**Hotel delivery robot: product brief**

**Who and why**
- Night staff lose time carrying small orders to rooms. The robot takes them from reception to the guest's door by itself.
- We sell through dealers, who install and repair it on site with hand tools.
- 2,000 a year.

**What it carries**
- Two orders per trip, each up to 260 wide, 190 high and 290 mm deep, 10 kg each.
- A guest reaches only his own order. Goods stay locked with the power off or the battery flat, against a 200 N pull.

**Where it goes**
- Indoors, 5 to 40 °C, sharing lifts and corridors with guests.
- At most 480 x 560 mm in plan and 1,100 mm high; at most 65 kg empty, so that two people can lift it.
- 1 m/s on the level; ramps to 1:12; sills to 15 mm; lift gaps to 35 mm.
- If power fails on a ramp, it stays under 0.3 m/s.

**Energy**
- 7.5 hours on a charge at an average 60 W; full again within 5 hours.
- It docks itself at our existing charger: two contact bars, one above the other, 26 mm apart, centred 103 mm above the floor, 29.4 V, 7 A.

**Safety**
- ISO 13482.
- It sees people, table tops and stair edges ahead, and stops when touched.
- A stop button halts everything that moves.
- Nothing powered presses on a hand with more than 75 N.
- It bears a guest's 200 N lean with a wall behind it.

**Cost**
- Works cost at most 2,500 US dollars.

**Making**
- We assemble and test. Regular suppliers cover castings, forgings, machining, rubber, sheet and tube work, plastics moulding and forming, profiles, springs, finishing and circuit boards.

# The design

**What the corridor asks**

I take 55 kg empty and 75 kg with both orders. A 1:12 ramp then pulls back with 75 × 9.81 / 12 = 61 N. Starting on it at 0.3 m/s² adds 22 N, and rolling drag perhaps 15 N, so about 98 N must come from the tyres. At a 15 mm sill the leading wheels matter more than the ramp.

**Two orders in a narrow tower**

Side by side, two 260 mm orders need 520 mm before any wall is drawn. One side of the plan is limited to 480, and the other, at 560, would leave only 40 for walls, door guides and safety edges. So the bays are stacked, with floors 290 and 595 mm high. Each is 300 wide at its front and 290 at the back.

A hinged door would sweep more than 300 mm into the corridor or the guest. I use two panels that slide vertically past each other, the lower one set 16 mm further in. The lower one rises 270 mm and the upper one drops 270 mm, each over the other bay. The price is that only one bay opens at a time, and that the raised lower door leaves about 215 mm clear above the bay's sill. That still passes a 190 mm order.

**Wheels that stay on the floor**

The robot must turn on the spot to present its doors, so two driven wheels stand at mid-length with four castors around them. Bolted rigidly, the drive wheels would hang about 7 mm in the air at the foot of a 1:12 ramp, because the castors stand 338 mm apart lengthwise. Each therefore trails on a milled aluminium arm, pivoted 86 mm ahead of the wheel and 62 mm high. The arm lets the wheel drop 15.5 mm.

A spring of 2.9 N/mm, squeezed 27 mm, presses the arm's tail with 78 N. At the wheel that is 78 × 136 / 86 = 123 N, and with 31 N of wheel and arm the tyre bears 154 N. The castors take the payload, so grip doesn't depend on it.

Pulling presses each tyre down by 62 / 86 = 0.72 of the pull; braking relieves it by as much. At a friction of 0.5 the robot brakes with 308 × 0.5 / 1.36 = 113 N, enough for the ramp's 61.

The bought 6.5 inch hub motors give 6.5 N m each, or 2 × 6.5 / 0.0825 = 158 N against the 98 needed. The 75 mm castors climb a 15 mm sill with 1.3 times their load; 50 mm ones would need 2.3 times. With both bays full, the leading pair asks for more than the rated 158 N, so a sill draws on the motors' 15 N m peak.

**A slot for the laser**

The scanner must see round the front without standing outside the body. It is sunk in the deck and looks out through a 22 mm groove between base and tower. Four short steel spacers, placed outside its 240 degrees, carry the whole tower. The groove misses table tops and stairs, so a depth camera 833 mm high looks down as well. Its lowest ray meets the floor 833 / tan 75° = 223 mm ahead of the lens. Eight ultrasonic rangers cover glass and the doors' side.

**Doors that neither skew nor pinch**

A panel this wide jams if it is pulled at one side. One 8 mm shaft per door crosses the robot under the lid and drives a toothed belt at each side. Each door hangs on a steel strap that runs round to a miniature rail on either side.

A slip clutch set to 0.32 N m limits the push to 0.32 / 0.00955 = 33 N. With its 21 N of weight, the upper door bears on a hand with about 55 N; the lower, with 13 N, reaches about 47 N. The 0.65 N m worm gearmotor has twice the clutch's torque.

A spring-shot bolt enters a notch in a wheel on the shaft, on the door's side of the clutch, and current only draws it. A magnet that locks under power would free the goods as soon as someone switched the robot off. The bolt holds 500 N. Bearing at its tip, 8 mm from the axis, that is 500 × 8 / 9.55 = 419 N at the door.

**Frame and covers at 2,000 a year**

A die-cast base would be stiff, but at this volume its tools would eat into the cost aim. Laser-cut and folded metal needs none: a 4 mm steel chassis plate with two folded castor bridges, and three 6 mm aluminium plates. Six aluminium uprights join the upper two. The plates take M4 threads 1.5 diameters deep. In steel of that thickness they would add 0.5 m² × 6 mm × 5.15 = 15 kg and break the mass limit.

The covers, bay liners and doors are curved, visible and repeated, so they are injection moulded in ABS (PC-ABS for the lid) with 3 mm walls and draft. The flat rear panel is cut from sheet. ABS outgrows aluminium: over the 632 mm side skins and 20 K that is about 0.7 mm. The skins therefore hang from the top plate and slide on pegs, with 2 mm free below.

**Power and leads**

A seven-cell pack matches the dock's 29.4 V. It holds 25.2 × 20 = 504 Wh, of which 7.5 hours at 60 W take 450. One contact of the stop button opens the relay that feeds wheels and doors; the other goes to the wheel driver's stop input. In the front cover the button would sit only 143 mm above the floor, too low for a standing guest. It stands on the lid beside the screen, its head 981 mm up, and both its circuits run down through the trunk.

No cable moves with a door. The wheels' cables leave their axles inboard with slack, and the trunk, a network cable and the camera's cable rise behind the scanner to the tower.

Motors, castors, rails, belts, bearings, clutches, bolts, battery, computers, screen and sensors are all bought.

**Putting it together, and taking it apart**

The base is built first: bridges, battery hood, wheels on their arms, skirts, springs and deck. The tower is built on its own floor and bolted to the spacers. Shafts, belts, liners and doors follow. The base covers go on only when the tower's leads are plugged in, then skins, collar and lid. The battery comes last, from below, and plugs itself in. For service, the rear panel and two screws free the lid. The stop button's lead is unplugged behind that panel first, and comes out through a vent with the lid.

**Check against the brief**

- Size: met, 436 × 506 × 981 mm over the safety edges and the stop button, against 480 × 560 × 1,100.
- Mass: met on the estimate of 55 kg against 65; to be weighed. Brakes, larger battery, larger base and ballast may together add 10 kg at most; the ramp then asks for 98 × 85 / 75 = 111 N, still under the motors' 158.
- Orders: met for size, with 290 mm width at the back, about 215 mm height at the lower door and 327 mm depth, for orders of 260, 190 and 290. The 10 kg load is to be tested.
- Own order only, locked without power: met for shut doors. A door that is open when the power fails must be pushed shut, where it locks. The 200 N pull: the bolt holds 419 N; belts, clamps and set screws are to be tested.
- Speed: met, 14.6 rad/s × 0.0825 m = 1.2 m/s, where 1 is asked.
- Ramp: met for drive force. Stability is missed: starting uphill with its castors reversed and only the upper bay loaded, the robot can rock back on its springs. The castors must move further apart, within the 560 mm allowed; how far is to be worked out. Gaps: to be tested. Sills: missed from a standstill, where the drive wheels climb a square 15 mm sill only at a friction of √(82.5² − 67.5²) / 67.5 = 0.70. At 0.5 they stall, so tyres with more grip, larger wheels or a run-up must be worked out before release. Ballast loads only the castors: at 85 kg, evenly shared, a pair asks for 4 / 3 × (834 − 308 − 0.72 × 237) / 2 = 237 N at a 15 mm sill, and at a friction of 0.5 the tyres grip with just 308 × 0.5 / 0.64 = 241 N. The drive wheels' springs must press harder, and the castors' spacing must allow for that.
- Power failure on a ramp: to be tested. The driver shorts the windings, and I expect under 0.2 m/s. There is no friction brake, so the robot creeps.
- Running time: met by capacity at 60 W. The wheel brakes may add 504 / 7.5 − 60 = 7 W on average, which is to be checked. All this holds for a new pack: once it has lost 1 − 450 / 504 = 11 % of its capacity it falls short, so room for a larger one has to be found. Recharge: to be tested; 20 Ah / 5.3 A = 3.8 hours plus the final taper.
- Dock: met for pitch and height, 26 and 103 mm. Docking is to be tested, since the contacts lie 7 mm behind the safety edge and the dock's bars must reach past it.
- Hand force: met at the doors by calculation, 55 N of the 75 allowed; each clutch's setting is to be tested. At rated torque the drive would push with 158 N if a hand is caught above the safety edges. On the level the driver therefore holds each wheel's drive, but not its braking, to 3 N m: 2 × 3 / 0.0825 = 73 N, enough for the 75 × 0.5 + 15 = 53 N of its quickest start. This limit is to be tested too. Missed on ramps, sills and lift gaps, which need more, and in turns on the spot: there the two wheels, 170 mm out, twist the robot with 73 × 0.17 = 12.4 N m, and a hand caught 100 mm from the middle of a side bears up to 12.4 / 0.1 = 124 N. For all of these, touch sensing above the edges has to be worked out.
- Seeing people, tables and stairs; ISO 13482; 5 to 40 °C; the 200 N lean: to be tested. ISO 13482 also asks for a risk assessment, which is still to be made.
- Stop on touch: to be tested. The edge's stroke suffices only from the 0.1 m/s to which the robot slows near obstacles.
- Stop button: met on the level, where it cuts wheels and doors. Missed on a ramp, where the robot then creeps as in a power failure. Each drive wheel needs a brake that springs shut without current, at some cost in money, mass and running time.
- Hand-tool repair: met, but changing the battery means lifting the robot. Each dealer gets a stand for this: two steel trays with 20 mm rims, 300 mm up, take the front and the rear castors, and a belt ties the tower to the stand's post. The castors swing within 62 mm of their pins, so the trays leave 2 × (169 − 62) = 214 mm open, enough for the 165 mm drive wheels and the 135 mm hatch. The stand's strength and footing are to be tested.
- Cost: not costed, so the 2,500 US dollars aren't shown; parts, tools and assembly must be priced before release. Untooled sheet metal and one motor per door serve it; the wheel brakes add to it.

Of the other trade-offs, one can't stay. A sideways push of about 55 × 9.81 × 135 / 950 = 77 N at the lid tips the empty robot. The base must grow to the 480 mm allowed, its castors 22 mm further out each side, and carry ballast: at the full 65 kg that makes 65 × 9.81 × 157 / 950 = 105 N, still to be proved enough. The main switch is uncovered, so a passer-by can stop the robot. The doors' overlap is their only seal.

I have yet to put the wheel brakes, the touch sensing, the stronger springs, the remedy for sills, the larger battery, the castors' new places and the larger base with its ballast into the model that follows. All of them, the pricing, the risk assessment and the stand's test hold up its release.

design.py (build123d, millimetres) builds the pieces and their assembly, and ends with product, the parts list, where each made piece names the folder of its shop programs. Its other words: bodies: what moves as one, the first standing still; joins: how the copies of a body hold; joints: a tree, each at 0 in the pose drawn; after: joints that move first; holds_by: the pair that keeps a setting, or hand, or load; flexible: thin and springy; stops: copies that meet at the end of a range; couples: gears, screws, belts and cables; rolls: how it runs on the floor; springs: their two ends; cables: drawn only; order: each copy with the way it comes from, and how far; show: about six seconds of the product at work; along: threaded on before the wire is fixed; in_place: wound, tied or threaded where it sits; carries: the load of its use; yearly: how many are made in a year; spec: the ratings, loads, sizes and flows of such a product; drives: what moves each axis; tools: tool points with their payload. Part 1 of 4:

FILE: design.py
import math
from functools import cache

from build123d import *

# The doors face -y, called the front, and the origin lies on the floor between the drive wheels.
# It drives toward +y, with scanner, camera and charging contacts ahead, and turns round to present its doors; it backs only off its dock.
# Covers and plates that occur once are drawn in the robot's frame, other pieces about their own seats.

# ---- Outside
WIDTH, DEPTH, HEIGHT, CORNER = 420, 490, 972, 70
CORNER_X, CORNER_Y = WIDTH / 2 - CORNER, DEPTH / 2 - CORNER
WALL = 3  # of all mouldings
DRAFT, LONG_DRAFT = 1, 0.6  # degrees; the lesser on long faces
COVE, RIB_ROOT = WALL / 2, 0.8  # radii in the mouldings' inside corners and at the roots of ribs and flanges
SHUT_OFF = 4  # degrees; the lean of an edge along which the halves of a mould shut on each other
SEAM = 0.3  # half the gap between two covers
BASE_FOOT, BASE_TOP, BASE_EDGE, BASE_RIM = 36, 205, 7, 45
BUMPER_FOOT, BUMPER_PROUD, SKIRT_INSET = 24, 8, 7
TRIM_FOOT, TRIM_TOP, TRIM_LEDGE, TRIM_EDGE = 227, 250, 19, 3
SKIN_TOP, SKIN_END, SKIN_LIP = 884, 177, 6
COLLAR_FRONT, COLLAR_SLOPE, COLLAR_LIP = 906, 5, 7
LID_LAND, LID_HIP, LID_BLEND = 2, 55, 25  # upright edge; lean of the hip in degrees; radius of its creases
SCREEN_Y, SCREEN_Z, SCREEN_SLOPE = -54, 949, 9
SCREEN_W, SCREEN_H, SCREEN_T, SCREEN_SUNK, SCREEN_BORDER = 240, 143, 6, 3, 6
GASKET, GASKET_T, GASKET_FITTED, GASKET_W, GASKET_R, POCKET_LEAN = (SCREEN_W - 2, SCREEN_H - 2), 3, 2, 8, 3, 11
SCREEN_HOLES, SCREEN_THREAD = 75, 6.5  # VESA 75
LID_HOOK, LID_SLIDE, HOOK_L, HOOK_THREAD, HOOK_PLAY = (156, -188), 11, 10, 7, 0.3
LID_POST, LID_POST_Z, LID_SCREW_Z, LID_BRACKET_W = (88, 152), 941, 803, 18
STOP_AT, STOP_TOP, STOP_H, STOP_HOLE = (145, 27), 981, 26, 22.6  # beside the screen, in its plane; the robot's height over the button
STOP_RIB, STOP_SCOOP, STOP_SCOOP_R = 8, 8, 11  # finger grip in the button's head
SONAR_X, SONAR_Z, SONAR_D = 14, 185, 12
TRIM_HOLE_Z, CORNER_SONAR_X, CORNER_SONAR_TURN = 236, 128, 10  # a corner's second sensor lies so many degrees round it
BUTTON_Y, BUTTON_D, BUTTON_HOLE = (-70, -94), 12, 12.2  # on the left side
LIGHT_Z, LIGHT_H, LIGHT_FROM, LIGHT_TO = 160, 16, 80, 203
CONTACT_Z, CONTACT_W, CONTACT_H, CONTACT_PITCH = 103, 24, 52, 26
RECESS_W, RECESS_FOOT, RECESS_TOP, RECESS_DEEP = 224, 268, 870, 32  # deepest at its head
RECESS_LEAN, RECESS_SLOPE = 8, 2.7  # of its walls and of its floor, in degrees
PANEL_SCREWS = [(x, z) for x in (-78, 78) for z in (415, 725)]
PANEL_SCREW_L, PANEL_SCREW_PIN = 8, 1
CAMERA_Y, CAMERA_Z, CAMERA_TILT, CAMERA_W, CAMERA_H, CAMERA_HOLES = 218.5, 833, 35, 90, 25, 45
CAMERA_WINDOW, CAMERA_WINDOW_Z, TONGUE_W, TONGUE_ROOT = (94, 34), 837, 60, 803

# ---- Doors
DOOR_STEP, DOOR_END, DOOR_TRAVEL, DOOR_AJAR = 16, 178.5, 270, 26
DOOR_FOOT = TRIM_TOP + 2
LOWER_DOOR_H, UPPER_DOOR_H = 288, 360
UPPER_DOOR_Z = DOOR_FOOT + DOOR_TRAVEL - DOOR_AJAR
DOOR_BOSS_H, DOOR_BOSSES = 5, [(x, z) for x in (-110, 110) for z in (-30, 30)]
DOOR_RIB, DOOR_RIB_Z, DOOR_LIP_T, STRAP_T, STRAP_H = 8, 12, 2.4, 2.5, 90
FRAME_W, FRAME_TOP, FRAME_ARM, FRAME_BAR, FRAME_BOSSES = 260, 177, 40, 25, [(x, 165) for x in (-110, 0, 110)]  # above the upper strap's middle
RAIL_Z, RAIL_L, RAIL_W, RAIL_H, RAIL_PITCH, RAIL_SINK = 550, 310, 9, 6.5, 20, 3.5  # miniature 9 rail
CARRIAGE_L, CARRIAGE_W, CARRIAGE_H, CARRIAGE_HOLES = 39.9, 20, 10, (15, 16)
RAIL_SCREWS = [3 * RAIL_PITCH * (k - 2.5) for k in range(6)]  # every third hole, for a twentieth of the rail's rating
BUFFER_D, BUFFER_H, BUFFER_SEAT = 12, 9, 2.2
BUFFER_AT = (RAIL_L + BUFFER_D) / 2
SWITCH_AT, SWITCH_SEAT, SWITCH_TAIL = 186, 4.5, 7
LOWER_CARRIAGE_Z = RAIL_Z - DOOR_TRAVEL / 2
UPPER_CARRIAGE_Z = RAIL_Z + DOOR_TRAVEL / 2 - DOOR_AJAR
BELT_PITCH, BELT_W, BELT_T, BELT_TEETH, PULLEY_TEETH = 3, 9, 1.18, 430, 20  # HTD 3M
PULLEY_R = PULLEY_TEETH * BELT_PITCH / (2 * math.pi) - 0.38
PULLEY_W, HUB_D, HUB_L, IDLER_L = 12.7, 16, 7.5, 15
BELT_SPAN = (BELT_TEETH - PULLEY_TEETH) * BELT_PITCH / 2
BELT_OUT, BELT_BACK = 15, 31.5  # from an upright's middle
CLAMP_BACK = BELT_BACK - PULLEY_R - BELT_T / 2
CLAMP_L, CLAMP_H, CLAMP_SCREWS, SINK_D = 30, 12, [(-5, -9), (-5, 9)], 6.72
SHAFT_D, SHAFT_FLAT, SHAFT_L, END_FLAT, SCREW_FLAT = 8, 7, 400, 24, 14
SHAFT_RATIO = 360 / (PULLEY_TEETH * BELT_PITCH)  # degrees for each mm of a door
PILLOW_IN, PILLOW_H, PILLOW_HOLES, PILLOW_FOOT, PILLOW_SET = 16, 15, 42, 5, 10  # KP08
CLUTCH_L, CLUTCH_SET, CLUTCH_SLEEVE, CLUTCH_PILLOW = 26, 21, 12, 20  # the last from its belt to the middle bearing
CLUTCH_SLIP = 33  # newtons at a door, which is 0.32 N m at its shaft
LOCK_X, LOCK_WHEEL_D, LOCK_WHEEL_W, LOCK_HOLE, LOCK_GAP = -120, 26, 12, 7, 2
LOCK_W, LOCK_L, LOCK_HOLES, BOLT_D, BOLT_STROKE = 24, 42, 34, 6, 6
GEARBOX_H, GEARBOX_HOLES = 33, [(x, y) for x in (-35, 13) for y in (-15, 15)]  # 58 x 40 worm gearbox
GEARBOX_X, MOTOR_BELT_TEETH, MOTOR_BELT_OUT, MOTOR_SHAFT_L = (20, -50), (104, 60), 11, 25  # of the lower and the upper door
MOTOR_SPANS = [(teeth - PULLEY_TEETH) * BELT_PITCH / 2 for teeth in MOTOR_BELT_TEETH]
MOTOR_FEET, MOTOR_FOOT_HOLE, MOTOR_FOOT_L = (-58, 34), 24, 32
IDLER_FEET, FOOT_HOLE, FOOT_L = (-11, 11), 17, 25

# ---- Tower frame
DECK_T, PLATE_T, PLATE_INSET, THIN_T = 6, 3, 8, 2  # the three aluminium plates take M4 threads of 1.5 d
FLOOR_TOP = TRIM_TOP - WALL
ROOF_TOP = SKIN_TOP - WALL
FLOOR_FOOT, ROOF_FOOT = FLOOR_TOP - DECK_T, ROOF_TOP - DECK_T
SHAFT_Z = ROOF_TOP + PILLOW_H
IDLER_Z = SHAFT_Z - BELT_SPAN
UPRIGHT, UPRIGHT_L = 20, ROOF_FOOT - FLOOR_TOP
LOWER_POST, UPPER_POST, REAR_POST = (166, -160), (178, -95), (166, 160)
DOWEL_D, DOWEL_L, DOWEL_AT, DOWEL_IN, DOWEL_DRILL, DOWEL_HOLE = 3, 10, 6.5, 5.5, 7, 3.1  # two under each upright
POST_FACE = REAR_POST[1] + UPRIGHT / 2
BAY_W, BAY_H, BAY_D, BAY_R, BAY_MOUTH, BAY_FLOORS = 300, 265, 330, 15, 45, (290, 595)
BAY_TILT, SILL_H, SILL_FOOT = 2, 15, (260, 20)  # a liner is tilted by more than its draft, so that its floor falls away from the door
LINER_SCREWS, SHELF_SCREW = (25, 215), -21  # above a bay's floor
BAY_LIGHT_Z = 240
FASCIA_INSET, FASCIA_BACK = DEPTH / 2 - POST_FACE - BAY_MOUTH, -POST_FACE - WALL - PLATE_T  # flush with the bays' mouths
FASCIA_PLAY, FASCIA_RIB, FASCIA_RIBS, FASCIA_POCKET = 0.5, 15, (270, 566, 584, 870), 9
GUARD_X, LEG_PLAY, LEDGE_GAP = (157, WIDTH / 2 - SKIN_LIP - FASCIA_PLAY), 1, 2
TRIM_SCREWS = [(x * s, y) for s in (-1, 1) for x, y in ((183, 40), (70, 218), (70, -202))]
SIDE_TABS, SIDE_TAB_X, REAR_TABS, REAR_TAB_Y, TAB_W = (-160, 0, 160), 194, (-128, 128), 229, 20
SKIN_PLAY = 2  # the skins hang from the top plate and slide on the trim's pegs as they grow
SKIN_FOOT = TRIM_TOP + SKIN_PLAY
PEG_D, PEG_H, PEG_INSET = 6, 6, 11
SKIN_RIB, STIFFENER, STIFFENER_Y, STIFFENER_Z = 60, (5, 20, 606), -162.5, 567
TRUNK, SENSOR_WAY, MOTOR_WAY, TABLET_WAY, GROMMET_D = (0, 74), (-26, 74), (-62, 183), (66, 183), 20  # the first two lie behind the scanner
CLIP_T, CLIP_W, THIN_LEAD, THICK_LEAD = 1.2, 10, 5, 6  # nylon P-clips and the cables that they hold
WHEEL_CLIP, SWITCH_CLIP, PANEL_CLIP_Z = (84, -111), (162, 105), 640
MOTOR_CLIPS = [*[(x + GEARBOX_H / 2, 120) for x in GEARBOX_X], (-92, -96)]  # the last holds the lower bolt's lead
VENT, VENTS = (40, 70), [(128, 178), (-128, 178), (128, -35), (45, -175), (-45, -175)]  # in the top plate
FAN_AT, FAN_HOLES, SPEAKER_AT = (-70, 60), 50, (TABLET_WAY[0], 60)
ROUTER_AT, ROUTER_HOLES = (-120, 90), 76
DOOR_BOARD_AT, DOOR_BOARD, TABLET_AT, TABLET_HOLES = (-20, 725), (130, 100), (118, 50), (100, 60)

# ---- Base
CHASSIS_T = 4
CHASSIS_TOP, DECK_TOP, DECK_INSET = BASE_FOOT + CHASSIS_T, 199, 12
DECK_FOOT = DECK_TOP - DECK_T
WHEEL_D, WHEEL_W, WHEEL_X, AXLE_D, AXLE_FLATS = 165, 45, 170, 16, 14  # 6.5 inch hub motor
AXLE_Z = WHEEL_D / 2
WELL_X, SIDE_BAR_X, SIDE_BAR_L = (143, 195.5), 205, 180  # a bar of the chassis plate runs outside each wheel
CASTOR_X, CASTOR_Y, CASTOR_D, CASTOR_H, CASTOR_TRAIL, CASTOR_HOLES, CASTOR_ROOM = 135, 169, 75, 97, 22, 48, 62
BRIDGE_TOP, BRIDGE_Y, BRIDGE_WALLS, BRIDGE_FOOT = CASTOR_H + CHASSIS_T, (100, 206), (180, 72), 30
BRIDGE_SCREWS = [(-75, -79), (75, -79), (-22, -226), (22, -226)]
BOX_Y, BOX_HOLES = 153, (136, 76)  # driver and computer
BASE_POST_AT, BASE_POST_FLATS = (92, 150), 17
SPACERS, SPACER_FLATS = [(x * s, y) for s in (-1, 1) for x, y in ((120, 62), (110, -128))], 22  # outside the scanner's 240 degrees
SPACER_L, SPACER_THREAD, SPACER_DRILL = FLOOR_FOOT - DECK_TOP, 12, 16
# Each drive wheel trails on an arm. At rest it bears 154 N, and the castors bear the rest of the robot and its load;
# pulling presses the tyre down by 0.72 of the pull, and braking relieves it by as much
CARRIER_X, CARRIER_W, CARRIER_TOP, CARRIER_R, CARRIER_HUMP, CARRIER_NECK = 120, 30, 102, 10, (-29, -19), 26  # the last in degrees
PIVOT_Y, PIVOT_Z, PIVOT_D, PIVOT_BOSS, SWING = 86, 62, 12, 24, 10.2  # degrees each way: the wheel drops 15.5, into the foot of a 10 degree ramp
PIN_PLAY = 0.02  # the pivot pin is ground to f7, as its bushes ask
BUSH_D, BUSH_L, BUSH_FLANGE, BUSH_FLANGE_T, BUSH_PLAY = 14, 12, 20, 1, 0.05
FORK_W, FORK_L, FORK_BASE, FORK_HOLES, FORK_PLAY = 50, 30, 9, (24, 18), 0.4
CAP_L, CAP_T, CAP_SCREW, CAP_GAP = 52, 8, 16, 0.5
TAIL_END, TAIL_TOP, TAIL_SLOT, TAIL_SLOT_Y = -68, 86, 13, -47
ROD_Y, ROD_D, ROD_FLATS, ROD_SHANK, RING_D, RING_H = -50, 12, 19, 82, 20, 10
ROD_L = DECK_FOOT - CHASSIS_TOP
SPRING_D, SPRING_WIRE, SPRING_COILS, SPRING_SQUEEZE = 30, 3, 14.5, 27
SPRING_L = DECK_FOOT - TAIL_TOP
BATTERY, TRAY_T, PAD, PAD_R, PAD_T, PAD_FITTED = (150, 128, 104), 3, (110, 90), 8, 5, 3.5
PLUG, PLUG_AT, PLUG_HOLES, PLUG_SCREW_Y = (38, 17, 25.5), (36, -54.5), 26, -50  # the battery's plug hangs under the hood
PLUG_PINS, PLUG_PIN_D, PLUG_PIN_L, PLUG_CUP_Z = [(-5, 0), (5, 0)], 4.5, 12, 8
MAIN_SWITCH_AT, MAIN_SWITCH_HOLE, MAIN_LEAD_Z, LEAD_PITCH = (33, -178), (30, 22), 66, 7.2  # reached under the front skirt
HOOD_TOP = BASE_FOOT + BATTERY[2] + PAD_FITTED + THIN_T
HOOD_W, HOOD_SCREWS = 112, [(x, y) for x in (-92, 92) for y in (-47, 47)]
TRAY_W, TRAY_SCREWS = BATTERY[1] + 1 + 2 * TRAY_T, [(x, y) for x in (-106, 106) for y in (-28, 28)]
POWER_BOARD, BOARD_T, BOARD_R, BOARD_EDGE, BOARD_HOLE, STANDOFF_L = (144, 108), 1.6, 3, 5, 3.2, 8
SCANNER_Y, SCANNER_W, SCANNER_HOLES, SCANNER_DROP = 150, 76, 52, 10
SCANNER_SCREWS = [(-52, 178), (52, 178), (0, 98)]
BRACKET_X, BRACKET_Z, BRACKET_BOSS = 58, (70, 150), 12
BRACKET_Y = DEPTH / 2 - WALL - BRACKET_BOSS
SKIRT_FEET, SKIRT_SIDES, SKIRT_FLANGE = [(s * BRACKET_X, FOOT_HOLE - BRACKET_Y) for s in (-1, 1)], [(s * 188, -100) for s in (-1, 1)], 22
SKIRT_ENDS = [(s * 199.5, y) for s in (-1, 1) for y in (-12, -55)]  # screws through the side bars
EDGE_WAY, EDGE_CLIP_Y, EDGE_LEAD, EDGE_LEAD_Z, EDGE_GROMMET_D = (79, -225), -195, 3, 28, 12  # the way of a safety edge's lead
LIGHT_BOARD, LIGHT_BOARD_X, LIGHT_BOARD_Y, LIGHT_BOARD_Z = (96, 36), 128, 222, 152
LIGHT_BOARD_HOLES, LIGHT_BOARD_HOLE = [(-30, -11), (30, -11)], 3.7
LENS_PINS, LENS_FLANGE, LENS_END = (-16.5, 16.5), 2, 202
BLOCK_SCREW_X, BLOCK_WALL, CONTACT_D, CONTACT_T, CONTACT_L, CUP_D, CUP_L = 24, 2.5, 14, 3, 11, 2, 4
CLEAR = {3: 3.4, 4: 4.5, 5: 5.5, 6: 6.6, 8: 9}  # clearance holes
EDGE_BREAK = 0.3  # milled on the cut edges of chassis plate, top plate and slot guards, which are drawn square
WIDE_CLEAR = 5.2  # for M4 in skirts, trim, fascia and collar, whose shrinkage scatters by up to 1.1 between the farthest screws

# ---- Loudspeaker as sold
SPEAKER_W = 52  # frame's width, both ways
SPEAKER_DEEP = 32  # depth behind the flange
SPEAKER_CUT = 48  # cut-out
SPEAKER_PITCH = 42  # between the screw holes, both ways
SPEAKER_HOLE = 3.4  # screw hole
SPEAKER_TRAY = 18  # basket depth
SPEAKER_MAG = 40  # magnet diameter
SPEAKER_MAG_T = 8  # magnet thickness
SPEAKER_MAG_ID = 20  # magnet's hole
SPEAKER_PLATE = 3  # thickness of each steel plate at the magnet

# ---- Hexagon standoff under the lid as sold
PILLAR_M = 4  # both threads, major diameter
PILLAR_PITCH = 0.7  # thread pitch
PILLAR_L = 30  # length of the hexagon, the height that it gives
PILLAR_STUD = 8  # stud length
PILLAR_AF = 7  # width across flats
PILLAR_DEPTH = 8  # female thread depth

UP, DOWN, RIGHT, LEFT, REAR, FRONT = (0, 0, 1), (0, 0, -1), (1, 0, 0), (-1, 0, 0), (0, 1, 0), (0, -1, 0)
ON, UNDER = (Align.CENTER, Align.CENTER, Align.MIN), (Align.CENTER, Align.CENTER, Align.MAX)
SIDES = (1, -1)
HALF_TURN, QUARTER_TURN = Rot(0, 0, 180), Rot(0, 0, -90)

# ---- Keyed sockets of the boards and boxes: the edge that each faces, and its place along that edge
POWER_SOCKETS = {"battery": (FRONT, 29), "wheels": (FRONT, 51), "wheel bus": (FRONT, -28),
                 "sonar 1": (FRONT, SONAR_X), "sonar 2": (FRONT, -SONAR_X), **{f"sonar {n}": (REAR, -10 - 9.5 * k) for k, n in enumerate((5, 6, 3, 4, 7, 8))},
                 "button 1": (LEFT, 3), "button 2": (LEFT, -6), "tower": (REAR, 6), "computer": (REAR, 36), "dock": (REAR, 54),
                 "light 1": (RIGHT, -30), "light 2": (LEFT, -30), "light 3": (LEFT, 30), "light 4": (RIGHT, 30), "edge 1": (RIGHT, -18), "edge 2": (LEFT, 18)}
DOOR_SOCKETS = {"base": (FRONT, -40), "bay light 1": (FRONT, -4), "fan": (FRONT, 8), "switch 1": (FRONT, 35), "switch 3": (FRONT, 23),
                "motor 1": (REAR, -23), "motor 2": (REAR, -44), "bay light 2": (REAR, -4), "switch 2": (REAR, 35), "switch 4": (REAR, 23),
                "lock 1": (REAR, 44), "lock 2": (REAR, 52), "screen computer": (LEFT, 0), "stop": (LEFT, 14)}
LIGHT_SOCKETS = {"supply": (FRONT, 0)}
DRIVER_PORTS = {"supply": (REAR, POWER_SOCKETS["wheels"][1]), "bus": (REAR, POWER_SOCKETS["wheel bus"][1]), "motor 1": (RIGHT, 15), "motor 2": (LEFT, 15)}
COMPUTER_PORTS = {"supply": (FRONT, POWER_SOCKETS["computer"][1]), "scanner": (FRONT, 20), "network": (FRONT, 3.7), "camera": (FRONT, -13)}
TABLET_PORTS = {"supply": (REAR, -34), "network": (REAR, -17), "speaker": (REAR, 0), "screen": (REAR, 17), "router": (LEFT, 20)}
SOCKET_Z, PORT_L, PORT_Z, DRIVER_PORT_Z = BOARD_T + 3, 3, 18, 8
TRUNK_CLIP, NETWORK_CLIP, CAMERA_CLIP = [(x, PANEL_CLIP_Z) for x in (DOOR_BOARD_AT[0] - DOOR_SOCKETS["base"][1], TABLET_WAY[0] + 4, 49)]


def tan(degrees):
    return math.tan(math.radians(degrees))


def grid(x, y, about=(0, 0)):
    """The four corners of a hole pattern."""
    return [(about[0] + i * x / 2, about[1] + j * y / 2) for i in (-1, 1) for j in (-1, 1)]


def mirrored(*points):
    return [(s * x, y) for x, y in points for s in SIDES]


def both_ends(points):
    return [(s * x, s * y) for s in SIDES for x, y in points]


def board_holes(size, about=(0, 0)):
    return grid(size[0] - 2 * BOARD_EDGE, size[1] - 2 * BOARD_EDGE, about)


def clip_screws(d, *points):
    """The screws of P-clips for cables d across; their feet point away from the robot's middle."""
    return [(x + math.copysign(d / 2 + 8, x), y) for x, y in points]


def on_edge(size, way, along, z=0):
    """A point on that edge of a rectangle which faces the way."""
    return Vector(way[0] * size[0] / 2 or along, way[1] * size[1] / 2 or along, z)


def facing(y, way=FRONT):
    """An upright plane across the robot, with z upward in it."""
    return Plane((0, y, 0), (-way[1], 0, 0), way)


def sloped(y, z, degrees):
    """A plane that rises toward the rear."""
    return Plane((0, y, z), RIGHT, (0, -tan(degrees), 1))


def plan(inset=0):
    with BuildSketch() as outline:
        RectangleRounded(WIDTH - 2 * inset, DEPTH - 2 * inset, CORNER - inset)
    return outline.sketch


def column(inset, foot, top, taper=0):
    """The robot's plan as a solid that narrows from foot to top."""
    with BuildPart() as body:
        with BuildSketch(Plane.XY.offset(foot)):
            add(plan(inset))
        extrude(amount=top - foot, taper=taper)
    return body.part


def block(plane, w, h, radius, length, taper, at=(0, 0)):
    """A rounded block that narrows as it leaves the plane."""
    with BuildPart() as body:
        with BuildSketch(plane):
            with Locations(at):
                RectangleRounded(w, h, radius)
        extrude(amount=length, taper=taper)
    return body.part


def coved(body, way, radius):
    """The body with a round on the rim of its end that faces the way."""
    with BuildPart() as rounded:
        add(body)
        fillet(max(rounded.faces(), key=lambda face: face.normal_at().dot(Vector(way))).edges(), radius)
    return rounded.part


def pins(plane, points, d, length, taper=DRAFT):
    """Round bosses or cores, d across on the plane, that widen behind it."""
    with BuildPart() as body:
        with Locations(plane):
            with Locations(*points):
                Cone(d / 2 + length * tan(taper), d / 2, length, align=UNDER)
    return body.part


def fold(points, sheet, radius):
    """The section of a folded sheet: one face follows the points, and the metal lies to their left."""
    points = [Vector(p) for p in points]
    ways = [(b - a).normalized() for a, b in zip(points, points[1:])]
    lefts = [Vector(-w.Y, w.X) for w in ways]
    others = [p + (a + b) * (sheet / (1 + a.dot(b))) for p, a, b in zip(points, [lefts[0], *lefts], [*lefts, lefts[-1]])]
    with BuildSketch() as section:
        Polygon(*points, *others[::-1], align=None)
        for face, other, a, b in zip(points[1:], others[1:], ways, ways[1:]):
            inner, outer = (other, face) if a.cross(b).Z > 0 else (face, other)
            fillet(section.vertices().sort_by_distance(inner)[0], radius)
            fillet(section.vertices().sort_by_distance(outer)[0], radius + sheet)
    return section.sketch


def bores(plane, points, d, depth=None, point=False):
    """Drilled holes behind the plane; without a depth, right through what lies there."""
    with BuildPart() as holes:
        with Locations(plane):
            with Locations(*points):
                Cylinder(d / 2, depth or 2 * HEIGHT, align=UNDER if depth else Align.CENTER)
                if point:
                    with Locations((0, 0, -depth)):
                        Cone(0, d / 2, d / 2 / tan(59), align=UNDER)
    return holes.part


TAP_DRILL = {3: 2.5, 4: 3.3, 5: 4.2, 6: 5, 8: 6.8}


def tapped(plane, points, d, thread, drilled):
    """Blind tapped holes behind the plane."""
    return bores(plane, points, d, thread) + bores(plane, points, TAP_DRILL[d], drilled, point=True)


def hexagon(flats, foot, top):
    with BuildPart() as prism:
        with BuildSketch(Plane.XY.offset(foot)):
            RegularPolygon(flats / 2, 6, major_radius=False)
        extrude(amount=top - foot)
    return prism.part


# ======== Base covers
LEAN = tan(LONG_DRAFT)


def cover_plan(inset, draft=LONG_DRAFT):
    with BuildSketch() as outline:
        corners = [(WIDTH / 2 - inset + (y + CORNER_Y) * tan(draft), y) for y in (inset - DEPTH / 2, 10)]
        Polygon(*corners, *[(-x, y) for x, y in corners[::-1]], align=None)
        fillet(outline.vertices().group_by(Axis.Y)[0], CORNER - inset)
    return outline.sketch


@cache
def cover_body(inset):
    """The front half of the base as a solid, drafted to leave its mould toward the front."""
    with BuildPart() as body:
        extrude(cover_plan(inset), amount=TRIM_FOOT)
        split(bisect_by=sloped(-DEPTH / 2, BASE_TOP - inset, LONG_DRAFT), keep=Keep.BOTTOM)
        fillet(body.faces().sort_by(Axis.Z)[-1].edges().sort_by(Axis.Y)[:-1], BASE_EDGE - inset)
    return body.part


def cover_opening():
    """What a base cover's rim leaves open under the tower"""
    with BuildPart() as opening:
        extrude(cover_plan(BASE_RIM, SHUT_OFF), amount=TRIM_TOP)
    return opening.part


def light_slot(side, grow):
    """The window of a light strip, which widens toward the inside."""
    deep = 56
    grow += deep * tan(DRAFT)
    with BuildPart() as slot:
        with BuildSketch(facing(deep - 1 - DEPTH / 2)):
            with Locations((side * (LIGHT_FROM + LIGHT_TO) / 2, LIGHT_Z)):
                SlotOverall(LIGHT_TO - LIGHT_FROM + 2 * grow, LIGHT_H + 2 * grow)
        extrude(amount=deep, taper=DRAFT)
    return slot.part


def base_cover(more_bosses=()):
    with BuildPart() as cover:
        add(cover_body(0))
        add(cover_body(WALL), mode=Mode.SUBTRACT)
        add(cover_opening(), mode=Mode.SUBTRACT)
        split(bisect_by=facing(-SEAM), keep=Keep.TOP)  # the two covers meet at the middle of each side
        split(bisect_by=sloped(-DEPTH / 2, BASE_FOOT, LONG_DRAFT), keep=Keep.TOP)
        for side in SIDES:
            add(light_slot(side, 0), mode=Mode.SUBTRACT)
        brackets = mirrored(*[(BRACKET_X, z) for z in BRACKET_Z]) + list(more_bosses)
        boards = mirrored(*[(LIGHT_BOARD_X + x, LIGHT_BOARD_Z + z) for x, z in LIGHT_BOARD_HOLES])
        for y, points in ((BRACKET_Y, brackets), (LIGHT_BOARD_Y, boards)):  # bosses for tapping screws
            add(pins(facing(-y, REAR), points, 6.4, DEPTH / 2 - y, 0.5) & cover_body(WALL / 2))
            add(pins(facing(-DEPTH / 2), points, 2.45, DEPTH / 2 - y, 0.5) & cover_body(WALL - 0.5), mode=Mode.SUBTRACT)
    return cover.part


def make_front_cover():
    with BuildPart() as cover:
        add(base_cover())
        add(bores(Plane.XZ, mirrored((SONAR_X, SONAR_Z)), SONAR_D), mode=Mode.SUBTRACT)
    return cover.part


def make_rear_cover():
    with BuildPart() as cover:
        add(base_cover(mirrored((BLOCK_SCREW_X, CONTACT_Z))))
        add(block(facing(WALL + 1 - DEPTH / 2), CONTACT_W + 0.6, CONTACT_H + 0.6, 5.3, WALL + 2, DRAFT, (0, CONTACT_Z)), mode=Mode.SUBTRACT)
    return cover.part


def make_light_lens():
    with BuildPart() as lens:
        add((light_slot(1, -0.15) & cover_body(0)) - cover_body(WALL))
        split(bisect_by=facing(-LENS_END), keep=Keep.TOP)  # no feather edge at the corner
        flange = block(facing(-DEPTH / 2, REAR), LIGHT_TO - LIGHT_FROM - 14, LIGHT_H + 8, 2, 60, DRAFT, (12 - (LIGHT_FROM + LIGHT_TO) / 2, LIGHT_Z))
        add((flange & cover_body(WALL)) - cover_body(WALL + LENS_FLANGE) - light_slot(1, -2.2))
        feet = [(-LIGHT_BOARD_X - x, LIGHT_Z) for x in LENS_PINS]  # the light board bears on these
        add(pins(facing(-LIGHT_BOARD_Y, REAR), feet, 3, DEPTH / 2 - WALL / 2 - LIGHT_BOARD_Y))
    return lens.part


CASTORS = grid(2 * CASTOR_X, 2 * CASTOR_Y)


def wheel_wells():
    with BuildSketch() as wells:
        with Locations(*mirrored((sum(WELL_X) / 2, 0))):
            RectangleRounded(WELL_X[1] - WELL_X[0], WHEEL_D, 8)
        with Locations(*CASTORS):
            Circle(CASTOR_ROOM)
    return wells.sketch


def make_skirt():
    with BuildPart() as skirt:
        add(column(SKIRT_INSET, BASE_FOOT, BUMPER_FOOT, DRAFT))
        add(coved(column(SKIRT_INSET + WALL - 0.2, BUMPER_FOOT, BASE_FOOT - WALL, DRAFT), UP, COVE), mode=Mode.SUBTRACT)
        with BuildSketch(Plane.XY.offset(BASE_FOOT)):  # a flange carries knocks to the screws
            add(plan(SKIRT_INSET + SKIRT_FLANGE))
            with Locations((0, SKIRT_FEET[0][1])):
                RectangleRounded(2 * EDGE_WAY[0] + 28, 30, 10, mode=Mode.SUBTRACT)
            with Locations(*SKIRT_SIDES):
                Circle(12, mode=Mode.SUBTRACT)
            add(wheel_wells())
        extrude(amount=-WALL, mode=Mode.SUBTRACT)
        ends = Plane((0, 0, BUMPER_FOOT + 1), RIGHT, DOWN)
        add(pins(ends, [(x, -y) for x, y in SKIRT_ENDS], 6.4, BASE_FOOT - BUMPER_FOOT - 1))  # bosses for tapping screws
        add(pins(Plane.XY.offset(BASE_FOOT), SKIRT_ENDS, 2.7, BASE_FOOT - BUMPER_FOOT, 0.5), mode=Mode.SUBTRACT)
        notch = (EDGE_WAY[0], SKIRT_INSET - DEPTH / 2)  # for the safety edge's lead
        add(block(Plane.XY.offset(BUMPER_FOOT), EDGE_LEAD + 1.5, 4 * WALL, 0.5, EDGE_LEAD_Z + EDGE_LEAD - BUMPER_FOOT, DRAFT, notch), mode=Mode.SUBTRACT)
        split(bisect_by=Plane((0, -SEAM, BASE_FOOT), RIGHT, (0, -1, -tan(DRAFT))), keep=Keep.TOP)
        for points, d in ((SKIRT_FEET, CLEAR[4]), (SKIRT_SIDES, WIDE_CLEAR), (BRIDGE_SCREWS[2:], 12), ([EDGE_WAY], EDGE_GROMMET_D + 2)):
            add(bores(Plane.XY, points, d), mode=Mode.SUBTRACT)
    return skirt.part


def make_safety_edge():
    with BuildPart() as edge:
        add(column(-BUMPER_PROUD, BUMPER_FOOT + 0.5, BASE_FOOT - 0.5))
        fillet(edge.edges().filter_by(Axis.Z, reverse=True), 3)
        add(column(SKIRT_INSET, BASE_FOOT, BUMPER_FOOT, DRAFT), mode=Mode.SUBTRACT)
        split(bisect_by=facing(-SEAM), keep=Keep.TOP)
    return edge.part


BLOCK_FACE, BLOCK_SEAT = 2 - DEPTH / 2, -BRACKET_Y  # sunk, so that the contacts stay 7 behind the safety edge


def block_nose(inset=0):
    """The nose of the contact block, from its flange to its face."""
    length = BLOCK_SEAT - BLOCK_FACE + BLOCK_WALL
    return block(facing(BLOCK_SEAT + BLOCK_WALL), CONTACT_W + 0.6 - 2 * inset, CONTACT_H + 0.6 - 2 * inset, 5.3 - inset, length - inset, DRAFT)


def make_contact_block():
    with BuildPart() as holder:
        add(coved(block_nose(), FRONT, 1.5 * BLOCK_WALL))
        add(block(facing(BLOCK_SEAT + BLOCK_WALL), 2 * BLOCK_SCREW_X + 12, 16, 4, BLOCK_WALL, 0))
        fillet(holder.edges(Select.NEW).filter_by(Axis.Z).group_by(Axis.Y)[0], BLOCK_WALL / 2)
        add(coved(block_nose(BLOCK_WALL), FRONT, BLOCK_WALL / 2), mode=Mode.SUBTRACT)
        add(bores(Plane.XZ, [(0, s * CONTACT_PITCH / 2) for s in SIDES], 5.2), mode=Mode.SUBTRACT)
        add(bores(Plane.XZ, mirrored((BLOCK_SCREW_X, 0)), 3.9), mode=Mode.SUBTRACT)
    return holder.part


def make_charging_contact():
    with BuildPart() as contact:
        Cylinder(CONTACT_D / 2, CONTACT_T, align=ON)
        chamfer(contact.edges().group_by(Axis.Z)[-1], 1)
        Cylinder(5 / 2, CONTACT_L, align=UNDER)  # M5 stud
        chamfer(contact.edges().group_by(Axis.Z)[0], 0.6)
        add(bores(Plane((0, 0, -CONTACT_L), z_dir=DOWN), [(0, 0)], CUP_D, CUP_L, point=True), mode=Mode.SUBTRACT)  # solder cup
    return contact.part


def make_cover_bracket():
    """Its origin is the heel, on the chassis plate."""
    with BuildPart() as bracket:
        with BuildSketch(Plane.YZ):
            add(fold([(0, BRACKET_Z[1] - CHASSIS_TOP + 10), (0, 0), (FOOT_L, 0)], CHASSIS_T, CHASSIS_T))
        extrude(amount=11, both=True)
        add(bores(Plane.XZ, [(0, z - CHASSIS_TOP) for z in BRACKET_Z], 3.9), mode=Mode.SUBTRACT)
        add(bores(Plane.XY, [(0, FOOT_HOLE)], 4), mode=Mode.SUBTRACT)
    return bracket.part


# ======== Chassis
CAP_SCREWS = [(s * CARRIER_X, y) for s in SIDES for y in (-CAP_SCREW, CAP_SCREW)]
RODS, PIVOTS = mirrored((CARRIER_X, ROD_Y)), mirrored((CARRIER_X, PIVOT_Y))
FORK_SCREWS = [screw for pivot in PIVOTS for screw in grid(*FORK_HOLES, pivot)]
BRIDGE_FEET, EDGE_CLIP = both_ends(BRIDGE_SCREWS), (EDGE_WAY[0], EDGE_CLIP_Y)
BASE_POSTS = grid(2 * BASE_POST_AT[0], 2 * BASE_POST_AT[1])


def make_chassis_plate():
    with BuildPart() as plate:
        with BuildSketch(Plane.XY.offset(BASE_FOOT)):
            add(plan(PLATE_INSET))
            RectangleRounded(2 * SIDE_BAR_X, SIDE_BAR_L, 2)  # the side bars back the skirts beside the wheels
            add(wheel_wells(), mode=Mode.SUBTRACT)
            RectangleRounded(BATTERY[0] + 3, TRAY_W + 1.5, 3, mode=Mode.SUBTRACT)  # the battery comes out downward
            with Locations(MAIN_SWITCH_AT):
                RectangleRounded(*MAIN_SWITCH_HOLE, 0.5, mode=Mode.SUBTRACT)  # standard 22 x 30 rocker cut-out
        extrude(amount=CHASSIS_T)
        add(bores(Plane.XY, CAP_SCREWS, 12), mode=Mode.SUBTRACT)  # a key reaches the axle caps through these
        for points, d in ((RODS + FORK_SCREWS + BRIDGE_FEET, CLEAR[6]), (both_ends(SKIRT_FEET), CLEAR[4]), (HOOD_SCREWS + TRAY_SCREWS + both_ends(SKIRT_SIDES), 4),
                          (both_ends(SKIRT_ENDS), 3.9), (both_ends([EDGE_WAY]), EDGE_GROMMET_D)):
            add(bores(Plane.XY, points, d), mode=Mode.SUBTRACT)
    return plate.part


def make_castor_bridge():
    """Drawn at the front; the rear one is turned half round."""
    inner, outer = (-y for y in BRIDGE_Y)
    with BuildPart() as bridge:
        for width, points in zip(BRIDGE_WALLS, ([(outer + 8, CASTOR_H), (inner, CASTOR_H), (inner, CHASSIS_TOP), (inner + BRIDGE_FOOT, CHASSIS_TOP)],
                                                [(outer - BRIDGE_FOOT, CHASSIS_TOP), (outer, CHASSIS_TOP), (outer, CASTOR_H), (inner - 8, CASTOR_H)])):
            with BuildSketch(Plane.YZ):
                add(fold(points, CHASSIS_T, CHASSIS_T))
            extrude(amount=width / 2, both=True)
        add(block(facing(inner + CHASSIS_T), 36, 18, 8, CHASSIS_T, 0, (MAIN_SWITCH_AT[0], MAIN_LEAD_Z + 3)), mode=Mode.SUBTRACT)  # for the main switch's leads
        with BuildSketch(Plane.XY.offset(CASTOR_H)):
            with Locations((0, (inner + outer) / 2)):
                RectangleRounded(2 * CASTOR_X + CASTOR_HOLES + 22, inner - outer - 2 * CHASSIS_T, 8)
        extrude(amount=CHASSIS_T)
        castors = [p for x in (-CASTOR_X, CASTOR_X) for p in grid(CASTOR_HOLES, CASTOR_HOLES, (x, -CASTOR_Y))]
        posts = mirrored((BASE_POST_AT[0], -BASE_POST_AT[1]))
        clips = clip_screws(THICK_LEAD, *mirrored(WHEEL_CLIP)) + clip_screws(EDGE_LEAD, EDGE_CLIP)
        for points, d in ((BRIDGE_SCREWS + posts + castors, CLEAR[6]), (grid(*BOX_HOLES, (0, -BOX_Y)) + clips, 4)):
            add(bores(Plane.XY, points, d), mode=Mode.SUBTRACT)
    return bridge.part


HEX_ROUND, HEX_CHAMFER = 4, 2.3  # a round so much over the flats takes in a hexagon's corners; the chamfer on that round


def pillar(flats, length, thread, deep, drilled):
    """A post of hexagon bar, tapped at both ends; a spanner holds it while its screws are driven."""
    with BuildPart() as post:
        Cylinder((flats + HEX_ROUND) / 2, length, align=ON)
        chamfer(post.edges().filter_by(GeomType.CIRCLE), HEX_CHAMFER)
        add(hexagon(flats, 0, length), mode=Mode.INTERSECT)
        for end in (Plane.XY.offset(length), Plane((0, 0, 0), z_dir=DOWN)):
            add(tapped(end, [(0, 0)], thread, deep, drilled), mode=Mode.SUBTRACT)
    return post.part


BASE_POST_L, END_THREAD, END_DRILL = DECK_FOOT - BRIDGE_TOP, 15, 19


def make_base_post():
    return pillar(BASE_POST_FLATS, BASE_POST_L, 6, END_THREAD, END_DRILL)


def make_tower_spacer():
    return pillar(SPACER_FLATS, SPACER_L, 8, SPACER_THREAD, SPACER_DRILL)


def make_guide_rod():
    """It holds the spring and both stop rings in line; nothing slides on it."""
    with BuildPart() as rod:
        add(pillar(ROD_FLATS, ROD_L, 6, END_THREAD, END_DRILL))
        with BuildSketch():
            Circle(ROD_FLATS)
            Circle(ROD_D / 2, mode=Mode.SUBTRACT)
        extrude(amount=ROD_SHANK, mode=Mode.SUBTRACT)
        chamfer(rod.faces().sort_by(Axis.Z)[0].outer_wire().edges(), 0.5)
    return rod.part


CARRIER_FOOT = CAP_GAP - AXLE_FLATS / 2  # its underside, from the wheel's axis
CARRIER_EYE = Vector(PIVOT_Y, PIVOT_Z - AXLE_Z)


@cache
def carrier_outline():
    """The arm from the side, about the wheel's axis: a tail, a hump over the axle, and a neck down to the eye."""
    top, tail = CARRIER_TOP - AXLE_Z, TAIL_TOP - AXLE_Z
    half = Vector(0, PIVOT_BOSS / 2).rotate(Axis.Z, -CARRIER_NECK)
    under, over = CARRIER_EYE - half, CARRIER_EYE + half
    throat, nape = [(point.X - (z - point.Y) / tan(CARRIER_NECK), z) for point, z in ((under, CARRIER_FOOT), (over, top))]
    hump = [(CARRIER_HUMP[1], top), (CARRIER_HUMP[0], tail)]
    with BuildSketch() as outline:
        Polygon((TAIL_END, CARRIER_FOOT), throat, under, over, nape, *hump, (TAIL_END, tail), align=None)
        fillet([outline.vertices().sort_by_distance(corner)[0] for corner in (throat, nape, *hump)], CARRIER_R)
        with Locations(CARRIER_EYE):
            Circle(PIVOT_BOSS / 2)
    return outline.sketch


def make_wheel_carrier():
    """Its origin lies on the wheel's axis."""
    under = Plane((0, 0, CARRIER_FOOT), z_dir=DOWN, x_dir=RIGHT)
    with BuildPart() as carrier:
        with BuildSketch(Plane.YZ):
            add(carrier_outline())
        extrude(amount=CARRIER_W / 2, both=True)
        with Locations(*[Plane((s * CARRIER_W / 2, CARRIER_EYE.X, CARRIER_EYE.Y), z_dir=(s, 0, 0)) for s in SIDES]):
            CounterSinkHole(BUSH_D / 2, BUSH_D / 2 + 0.5, CARRIER_W, 90)  # H7 for 12 x 14 bushes
        with Locations((0, 0, AXLE_FLATS / 2)):
            Box(CARRIER_W, AXLE_D + 0.1, AXLE_FLATS, align=UNDER, mode=Mode.SUBTRACT)  # seat for the flats of the hub motor's axle
        with BuildSketch():  # the tail straddles the guide rod
            SlotCenterPoint((0, TAIL_END), (0, TAIL_SLOT_Y), TAIL_SLOT)
        extrude(amount=AXLE_FLATS, both=True, mode=Mode.SUBTRACT)
        add(tapped(under, [(0, -CAP_SCREW), (0, CAP_SCREW)], 6, END_THREAD, END_DRILL), mode=Mode.SUBTRACT)
    return carrier.part


FORK_GAP = CARRIER_W + 2 * BUSH_FLANGE_T + FORK_PLAY
FORK_FOOT, FORK_TOP, FORK_SET_X = CHASSIS_TOP - PIVOT_Z, PIVOT_BOSS / 2, -(FORK_W + FORK_GAP) / 4

def fork_section():
    out, gap, floor = FORK_W / 2, FORK_GAP / 2, FORK_FOOT + FORK_BASE
    half = [(out, FORK_FOOT), (out, FORK_TOP), (gap + 1, FORK_TOP), (gap, FORK_TOP - 1), (gap, floor + 1), (gap - 1, floor)]
    return [*half, *[(-x, z) for x, z in half[::-1]]]


def make_pivot_fork():
    """Its origin lies on the pivot; the set screw is in the inboard cheek."""
    with BuildPart() as fork:
        with BuildSketch(Plane.XZ):
            Polygon(*fork_section(), align=None)
        extrude(amount=FORK_L / 2, both=True)
        with Locations(Plane((-FORK_W / 2, 0, 0), z_dir=LEFT)):
            CounterSinkHole(PIVOT_D / 2, PIVOT_D / 2 + 0.5, FORK_W, 90)  # H7, in line through both cheeks
        add(bores(Plane.XY.offset(FORK_FOOT + FORK_BASE), grid(*FORK_HOLES), 6, FORK_BASE), mode=Mode.SUBTRACT)
        add(bores(Plane.XY.offset(FORK_TOP), [(FORK_SET_X, 0)], 4, FORK_TOP), mode=Mode.SUBTRACT)
    return fork.part


def make_axle_cap():
    """Its screws, tightened to 5 N m, draw it onto the axle's flat and leave a gap to the carrier."""
    with BuildPart() as cap:
        with BuildSketch():
            RectangleRounded(CARRIER_W - 2, CAP_L, 3)
            with Locations((0, -CAP_SCREW), (0, CAP_SCREW)):
                Circle(CLEAR[6] / 2, mode=Mode.SUBTRACT)
        extrude(amount=-CAP_T)
    return cap.part


def make_spring():
    with BuildPart() as spring:
        Cylinder(SPRING_D / 2, SPRING_L, align=ON)
        Cylinder(SPRING_D / 2 - SPRING_WIRE, SPRING_L, align=ON, mode=Mode.SUBTRACT)
    return spring.part


HOOD_FOOT = HOOD_SCREWS[-1][0] + 8


def make_battery_tray():
    """A hatch under the chassis plate; its lips reach up beside the battery."""
    half = TRAY_W / 2
    with BuildPart() as tray:
        with BuildSketch(Plane.YZ):
            add(fold([(-half, 18), (-half, 0), (half, 0), (half, 18)], TRAY_T, TRAY_T))
        extrude(amount=60, both=True)
        with BuildSketch():
            RectangleRounded(BATTERY[0] + 12, TRAY_W - 4 * TRAY_T, 3)
            RectangleRounded(*[2 * size + 18 for size in TRAY_SCREWS[-1]], 6)
        extrude(amount=TRAY_T)
        add(bores(Plane.XY, TRAY_SCREWS, CLEAR[4]), mode=Mode.SUBTRACT)
    return tray.part


STANDOFF_D = {3: 4.2, 4: 7.1}  # holes for self-clinching standoffs
PLUG_SCREWS = [(PLUG_AT[0] + s * PLUG_HOLES / 2, PLUG_SCREW_Y) for s in SIDES]


def make_battery_hood():
    """Its origin lies under its feet."""
    side, top = BATTERY[0] / 2 + 1, HOOD_TOP - THIN_T - CHASSIS_TOP
    with BuildPart() as hood:
        with BuildSketch(Plane.XZ):
            add(fold([(-HOOD_FOOT, 0), (-side, 0), (-side, top), (side, top), (side, 0), (HOOD_FOOT, 0)], THIN_T, THIN_T))
        extrude(amount=HOOD_W / 2, both=True)
        add(bores(Plane.XY, HOOD_SCREWS, CLEAR[4]), mode=Mode.SUBTRACT)
        add(bores(Plane.XY, board_holes(POWER_BOARD), STANDOFF_D[3]), mode=Mode.SUBTRACT)
        add(bores(Plane.XY, PLUG_SCREWS, CLEAR[3]), mode=Mode.SUBTRACT)
    return hood.part


def make_battery_pad():
    """Drawn at its free thickness; the hood presses it onto the battery."""
    with BuildPart() as pad:
        with BuildSketch():
            RectangleRounded(*PAD, PAD_R)
        extrude(amount=-PAD_T)
    return pad.part


def make_deck():
    with BuildPart() as deck:
        with BuildSketch(Plane.XY.offset(DECK_FOOT)):
            add(plan(DECK_INSET))
            RectangleRounded(180, DEPTH - 2 * WALL - 2, 4)  # these tongues back the covers when something strikes them
            with Locations((0, SCANNER_Y)):
                RectangleRounded(SCANNER_W + 4, SCANNER_W + 4, 16, mode=Mode.SUBTRACT)
        extrude(amount=DECK_T)
        for points, d in ((RODS + BASE_POSTS, CLEAR[6]), (SPACERS, CLEAR[8]), ([TRUNK, SENSOR_WAY], GROMMET_D), (SCANNER_SCREWS, 4)):
            add(bores(Plane.XY, points, d), mode=Mode.SUBTRACT)
    return deck.part


def make_scanner_mount():
    """Its origin lies under the scanner's middle."""
    screws = [(x, y - SCANNER_Y) for x, y in SCANNER_SCREWS]
    with BuildPart() as mount:
        with BuildSketch() as outline:
            Polygon((62, 40), (-62, 40), (-62, 18), (-36, -40), (-10, -61), (10, -61), (36, -40), (62, 18), align=None)
            fillet(outline.vertices(), 6)
        extrude(amount=-PLATE_T)
        add(bores(Plane.XY, screws, CLEAR[4]), mode=Mode.SUBTRACT)
        add(bores(Plane.XY, grid(SCANNER_HOLES, SCANNER_HOLES), CLEAR[3]), mode=Mode.SUBTRACT)
    return mount.part


def bare_board(size, screws, d):
    with BuildPart() as board:
        with BuildSketch():
            RectangleRounded(*size, BOARD_R)
            with Locations(*screws):
                Circle(d / 2, mode=Mode.SUBTRACT)
        extrude(amount=BOARD_T)
    return board.part


def make_power_board():
    return bare_board(POWER_BOARD, board_holes(POWER_BOARD), BOARD_HOLE)


def make_door_board():
    return bare_board(DOOR_BOARD, board_holes(DOOR_BOARD), BOARD_HOLE)


def make_light_board():
    return bare_board(LIGHT_BOARD, LIGHT_BOARD_HOLES, LIGHT_BOARD_HOLE)


# ======== Tower frame
POSTS = mirrored(LOWER_POST, UPPER_POST, REAR_POST)
RAIL_POSTS = mirrored(LOWER_POST, UPPER_POST)
BELTS = [(x + math.copysign(BELT_OUT, x), y + BELT_BACK) for x, y in RAIL_POSTS]
SHAFT_Y = [post[1] + BELT_BACK for post in (LOWER_POST, UPPER_POST)]
MOTORS = [(x, y + span) for x, y, span in zip(GEARBOX_X, SHAFT_Y, MOTOR_SPANS)]  # each gearbox's face, which looks to the left, and its shaft's y
CLUTCHES = [(x - MOTOR_BELT_OUT, y, way) for x, y, way in zip(GEARBOX_X, SHAFT_Y, SIDES)]  # each belt's middle, and the way that the clutch's hub points
# Each shaft runs in three bearings, one beside each of its pulleys: their places, and the way that their collars point
PILLOWS = [pillow for post, (x, y, way) in zip((LOWER_POST, UPPER_POST), CLUTCHES)
           for pillow in (*[(s * (post[0] - PILLOW_IN), y, s) for s in SIDES], (x - way * CLUTCH_PILLOW, y, -way))]
IDLER_SCREWS = [(x - math.copysign(IDLER_L / 2 + FOOT_HOLE, x), y + k) for x, y in BELTS for k in IDLER_FEET]
PILLOW_SCREWS = [(x, y + s * PILLOW_HOLES / 2) for x, y, _ in PILLOWS for s in SIDES]
MOTOR_SCREWS = [(x - MOTOR_FOOT_HOLE, y - k) for x, y in MOTORS for k in MOTOR_FEET]
LOCK_SCREWS = [(LOCK_X + k * LOCK_HOLES / 2, y - s * (LOCK_WHEEL_D / 2 + LOCK_GAP + LOCK_L / 2)) for s, y in zip(SIDES, SHAFT_Y) for k in SIDES]
DOWELS = [(x, y + s * DOWEL_AT) for x, y in POSTS for s in SIDES]
SIDE_SCREWS, REAR_SCREWS = mirrored(*[(SIDE_TAB_X, y) for y in SIDE_TABS]), [(x, REAR_TAB_Y) for x in REAR_TABS]
ROUTER_SCREWS = [(ROUTER_AT[0] + s * ROUTER_HOLES / 2, ROUTER_AT[1]) for s in SIDES]
SIDE_PEGS, REAR_PEGS = mirrored(*[(WIDTH / 2 - PEG_INSET, y) for y in SIDE_TABS]), [(x, DEPTH / 2 - PEG_INSET) for x in REAR_TABS]
CROSS_HOLES = [floor + z for floor in BAY_FLOORS for z in (SHELF_SCREW, *LINER_SCREWS)]
FACE_HOLES = [RAIL_Z + z for z in (*RAIL_SCREWS, -BUFFER_AT, BUFFER_AT, -SWITCH_AT, SWITCH_AT)]
FACE_THREAD, FACE_DRILL, POST_THREAD, POST_DRILL = 7.5, 10, 12, 15


def make_tower_floor():
    with BuildPart() as floor:
        with BuildSketch(Plane.XY.offset(FLOOR_TOP)):
            add(plan(PLATE_INSET))
            with Locations(*[(x, DEPTH / 2) for x in (-CORNER_X, 0, CORNER_X)]):
                RectangleRounded(46, 58, 3, mode=Mode.SUBTRACT)  # room for the trim's sensors and their leads
            with Locations((-WIDTH / 2, sum(BUTTON_Y) / 2)):
                RectangleRounded(40, 46, 3, mode=Mode.SUBTRACT)  # and for its buttons
        extrude(amount=-DECK_T)
        for points, d in ((POSTS, CLEAR[5]), (DOWELS, DOWEL_HOLE), (SPACERS, CLEAR[8]), ([TRUNK, SENSOR_WAY], GROMMET_D), ([FAN_AT], 57), ([SPEAKER_AT], SPEAKER_CUT),
                          (TRIM_SCREWS + IDLER_SCREWS + grid(FAN_HOLES, FAN_HOLES, FAN_AT) + clip_screws(THIN_LEAD, SWITCH_CLIP), 4),
                          (grid(SPEAKER_PITCH, SPEAKER_PITCH, SPEAKER_AT), 3)):
            add(bores(Plane.XY, points, d), mode=Mode.SUBTRACT)
    return floor.part


def make_top_plate():
    with BuildPart() as plate:
        with BuildSketch(Plane.XY.offset(ROOF_TOP)):
            add(plan(PLATE_INSET))
            with Locations(*[(x + math.copysign(20, x), y) for x, y in BELTS]):
                RectangleRounded(58, 30, 4, mode=Mode.SUBTRACT)  # the belts pass here
            for x, y in MOTORS:  # room for each gearbox and its motor
                with Locations((x + 14, y + 12)):
                    RectangleRounded(44, 68, 3, mode=Mode.SUBTRACT)
                with Locations((x + GEARBOX_H / 2, y + 67)):
                    RectangleRounded(22, 73, 3, mode=Mode.SUBTRACT)
            with Locations(*VENTS):
                RectangleRounded(*VENT, 15, mode=Mode.SUBTRACT)  # warm air passes here
            with Locations(*mirrored((LID_POST[0], POST_FACE - (PLATE_T + LID_SLIDE) / 2))):
                RectangleRounded(LID_BRACKET_W + 4, PLATE_T + LID_SLIDE + 4, 3, mode=Mode.SUBTRACT)  # the lid's brackets reach down here
            with Locations((0, DEPTH / 2)):
                RectangleRounded(RECESS_W + 8, 2 * (RECESS_DEEP - 6), 4, mode=Mode.SUBTRACT)  # room to lift the rear skin off its pegs
            for x, y in mirrored(LID_HOOK):  # keyholes for the lid
                SlotCenterPoint((x, y - LID_SLIDE / 2), (x, y), 5.6, mode=Mode.SUBTRACT)
                with Locations((x, y - LID_SLIDE)):
                    Circle(5.2, mode=Mode.SUBTRACT)
        extrude(amount=-DECK_T)
        tapped_holes = PILLOW_SCREWS + MOTOR_SCREWS + LOCK_SCREWS + SIDE_SCREWS + REAR_SCREWS + ROUTER_SCREWS + clip_screws(THIN_LEAD, SWITCH_CLIP, *MOTOR_CLIPS)
        for points, d in ((POSTS, CLEAR[5]), ([MOTOR_WAY, TABLET_WAY], GROMMET_D), (tapped_holes, 4), (grid(*TABLET_HOLES, TABLET_AT), 3)):
            add(bores(Plane.XY, points, d), mode=Mode.SUBTRACT)
    return plate.part


REBATE = 4.5  # the corners of the upright's section are left open


def upright_section():
    a, b = UPRIGHT / 2, UPRIGHT / 2 - REBATE
    return [p for x, y in ((1, 1), (-1, 1), (-1, -1), (1, -1)) for p in [(x * a, y * b), (x * b, y * b), (x * b, y * a)][::x * y]]


def make_upright():
    """Stands on its origin; a rail sits on its +x face."""
    with BuildPart() as upright:
        with BuildSketch():
            Polygon(*upright_section(), align=None)
        extrude(amount=UPRIGHT_L)
        for end in (Plane.XY.offset(UPRIGHT_L), Plane((0, 0, 0), z_dir=DOWN)):
            add(tapped(end, [(0, 0)], 5, POST_THREAD, POST_DRILL), mode=Mode.SUBTRACT)
        add(bores(Plane((0, 0, 0), RIGHT, DOWN), [(0, s * DOWEL_AT) for s in SIDES], DOWEL_D, DOWEL_DRILL, point=True), mode=Mode.SUBTRACT)  # H7
        add(tapped(Plane.YZ.offset(UPRIGHT / 2), [(0, z - FLOOR_TOP) for z in FACE_HOLES], 3, FACE_THREAD, FACE_DRILL), mode=Mode.SUBTRACT)
        add(bores(Plane.XZ, [(0, z - FLOOR_TOP) for z in CROSS_HOLES], 4), mode=Mode.SUBTRACT)
    return upright.part


BAY_FALL = BAY_TILT - DRAFT  # of a bay's floor toward the rear


def make_shelf():
    """Its origin lies at the height of the bay's floor; it falls to the rear with the liner."""
    top = lambda y: -WALL - (y + POST_FACE) * tan(BAY_FALL)
    edge, foot = POST_FACE + THIN_T, SHELF_SCREW - 8
    with BuildPart() as shelf:
        with BuildSketch(Plane.YZ):
            add(fold([(edge, foot), (edge, top(edge)), (-edge, top(-edge)), (-edge, foot)], THIN_T, THIN_T))
        extrude(amount=BAY_W / 2 + 4, both=True)
        with BuildSketch(sloped(0, top(0), -BAY_FALL)):  # wings that back the side skins
            with Locations((0, 55)):
                RectangleRounded(WIDTH - 2 * SKIN_LIP, 170, 8)
        extrude(amount=-THIN_T)
        for y in (edge, -POST_FACE):
            with BuildSketch(facing(y)):  # ears that lie on the uprights
                with Locations((0, foot + 7.5)):
                    RectangleRounded(2 * REAR_POST[0] + 18, 15, 3)
            extrude(amount=THIN_T)
        add(bores(Plane.XZ, mirrored((REAR_POST[0], SHELF_SCREW)), CLEAR[4]), mode=Mode.SUBTRACT)
    return shelf.part


BAY_BACK, BAY_NOSE = BAY_D - BAY_MOUTH, BAY_MOUTH + 15  # from the flange to the back wall, and to beyond the mouth


def bay_face(ahead=0):
    """In the liner's frame, a plane that stands upright in the robot, so far ahead of the front uprights."""
    return Plane(Rot(BAY_TILT, 0, 0) * Location(facing(-ahead)))


@cache
def bay_body(grow):
    """The room of a bay, or with grow its liner's outside, drafted from beyond the mouth to the back."""
    more = grow + BAY_NOSE * tan(DRAFT)
    with BuildPart() as body:
        add(block(facing(-BAY_NOSE, REAR), BAY_W + 2 * more, BAY_H + 2 * more, BAY_R + more, BAY_NOSE + BAY_BACK + grow, DRAFT, (0, BAY_H / 2)))
        fillet(body.faces().sort_by(Axis.Y)[-1].edges(), 5 + grow)
    return body.part


def bay_slice(solid, back, front):
    """What lies of a solid between two planes that stand upright in the robot."""
    with BuildPart() as piece:
        add(solid)
        split(bisect_by=bay_face(back), keep=Keep.TOP)
        split(bisect_by=bay_face(front), keep=Keep.BOTTOM)
    return piece.part


def bay_band(height):
    """A block as wide as the liner's flange, across its mouth."""
    return block(facing(WALL), 2 * REAR_POST[0] + 18, height, 4, BAY_NOSE, 0, (0, BAY_H / 2))


def bay_walls():
    """The liner's outside, behind its flange and in front of it."""
    with BuildPart() as walls:
        add(bay_body(WALL))
        split(bisect_by=bay_face(WALL / 2), keep=Keep.BOTTOM)
        add(bay_slice(block(facing(0), BAY_W + 2 * WALL, BAY_H + 2 * WALL, BAY_R + WALL, BAY_NOSE, LONG_DRAFT, (0, BAY_H / 2)), WALL / 2, BAY_MOUTH))
    return walls.part


def flange_roots():
    """The rounds in which the flange meets the side walls; at top and bottom it is all but flush."""
    with BuildPart() as roots:
        add(bay_walls())
        add(bay_slice(bay_band(BAY_H + 4 * WALL), 0, WALL))
        fillet(roots.edges(Select.NEW), RIB_ROOT)
        add(bay_band(BAY_H - 2 * WALL), mode=Mode.INTERSECT)
    return roots.part
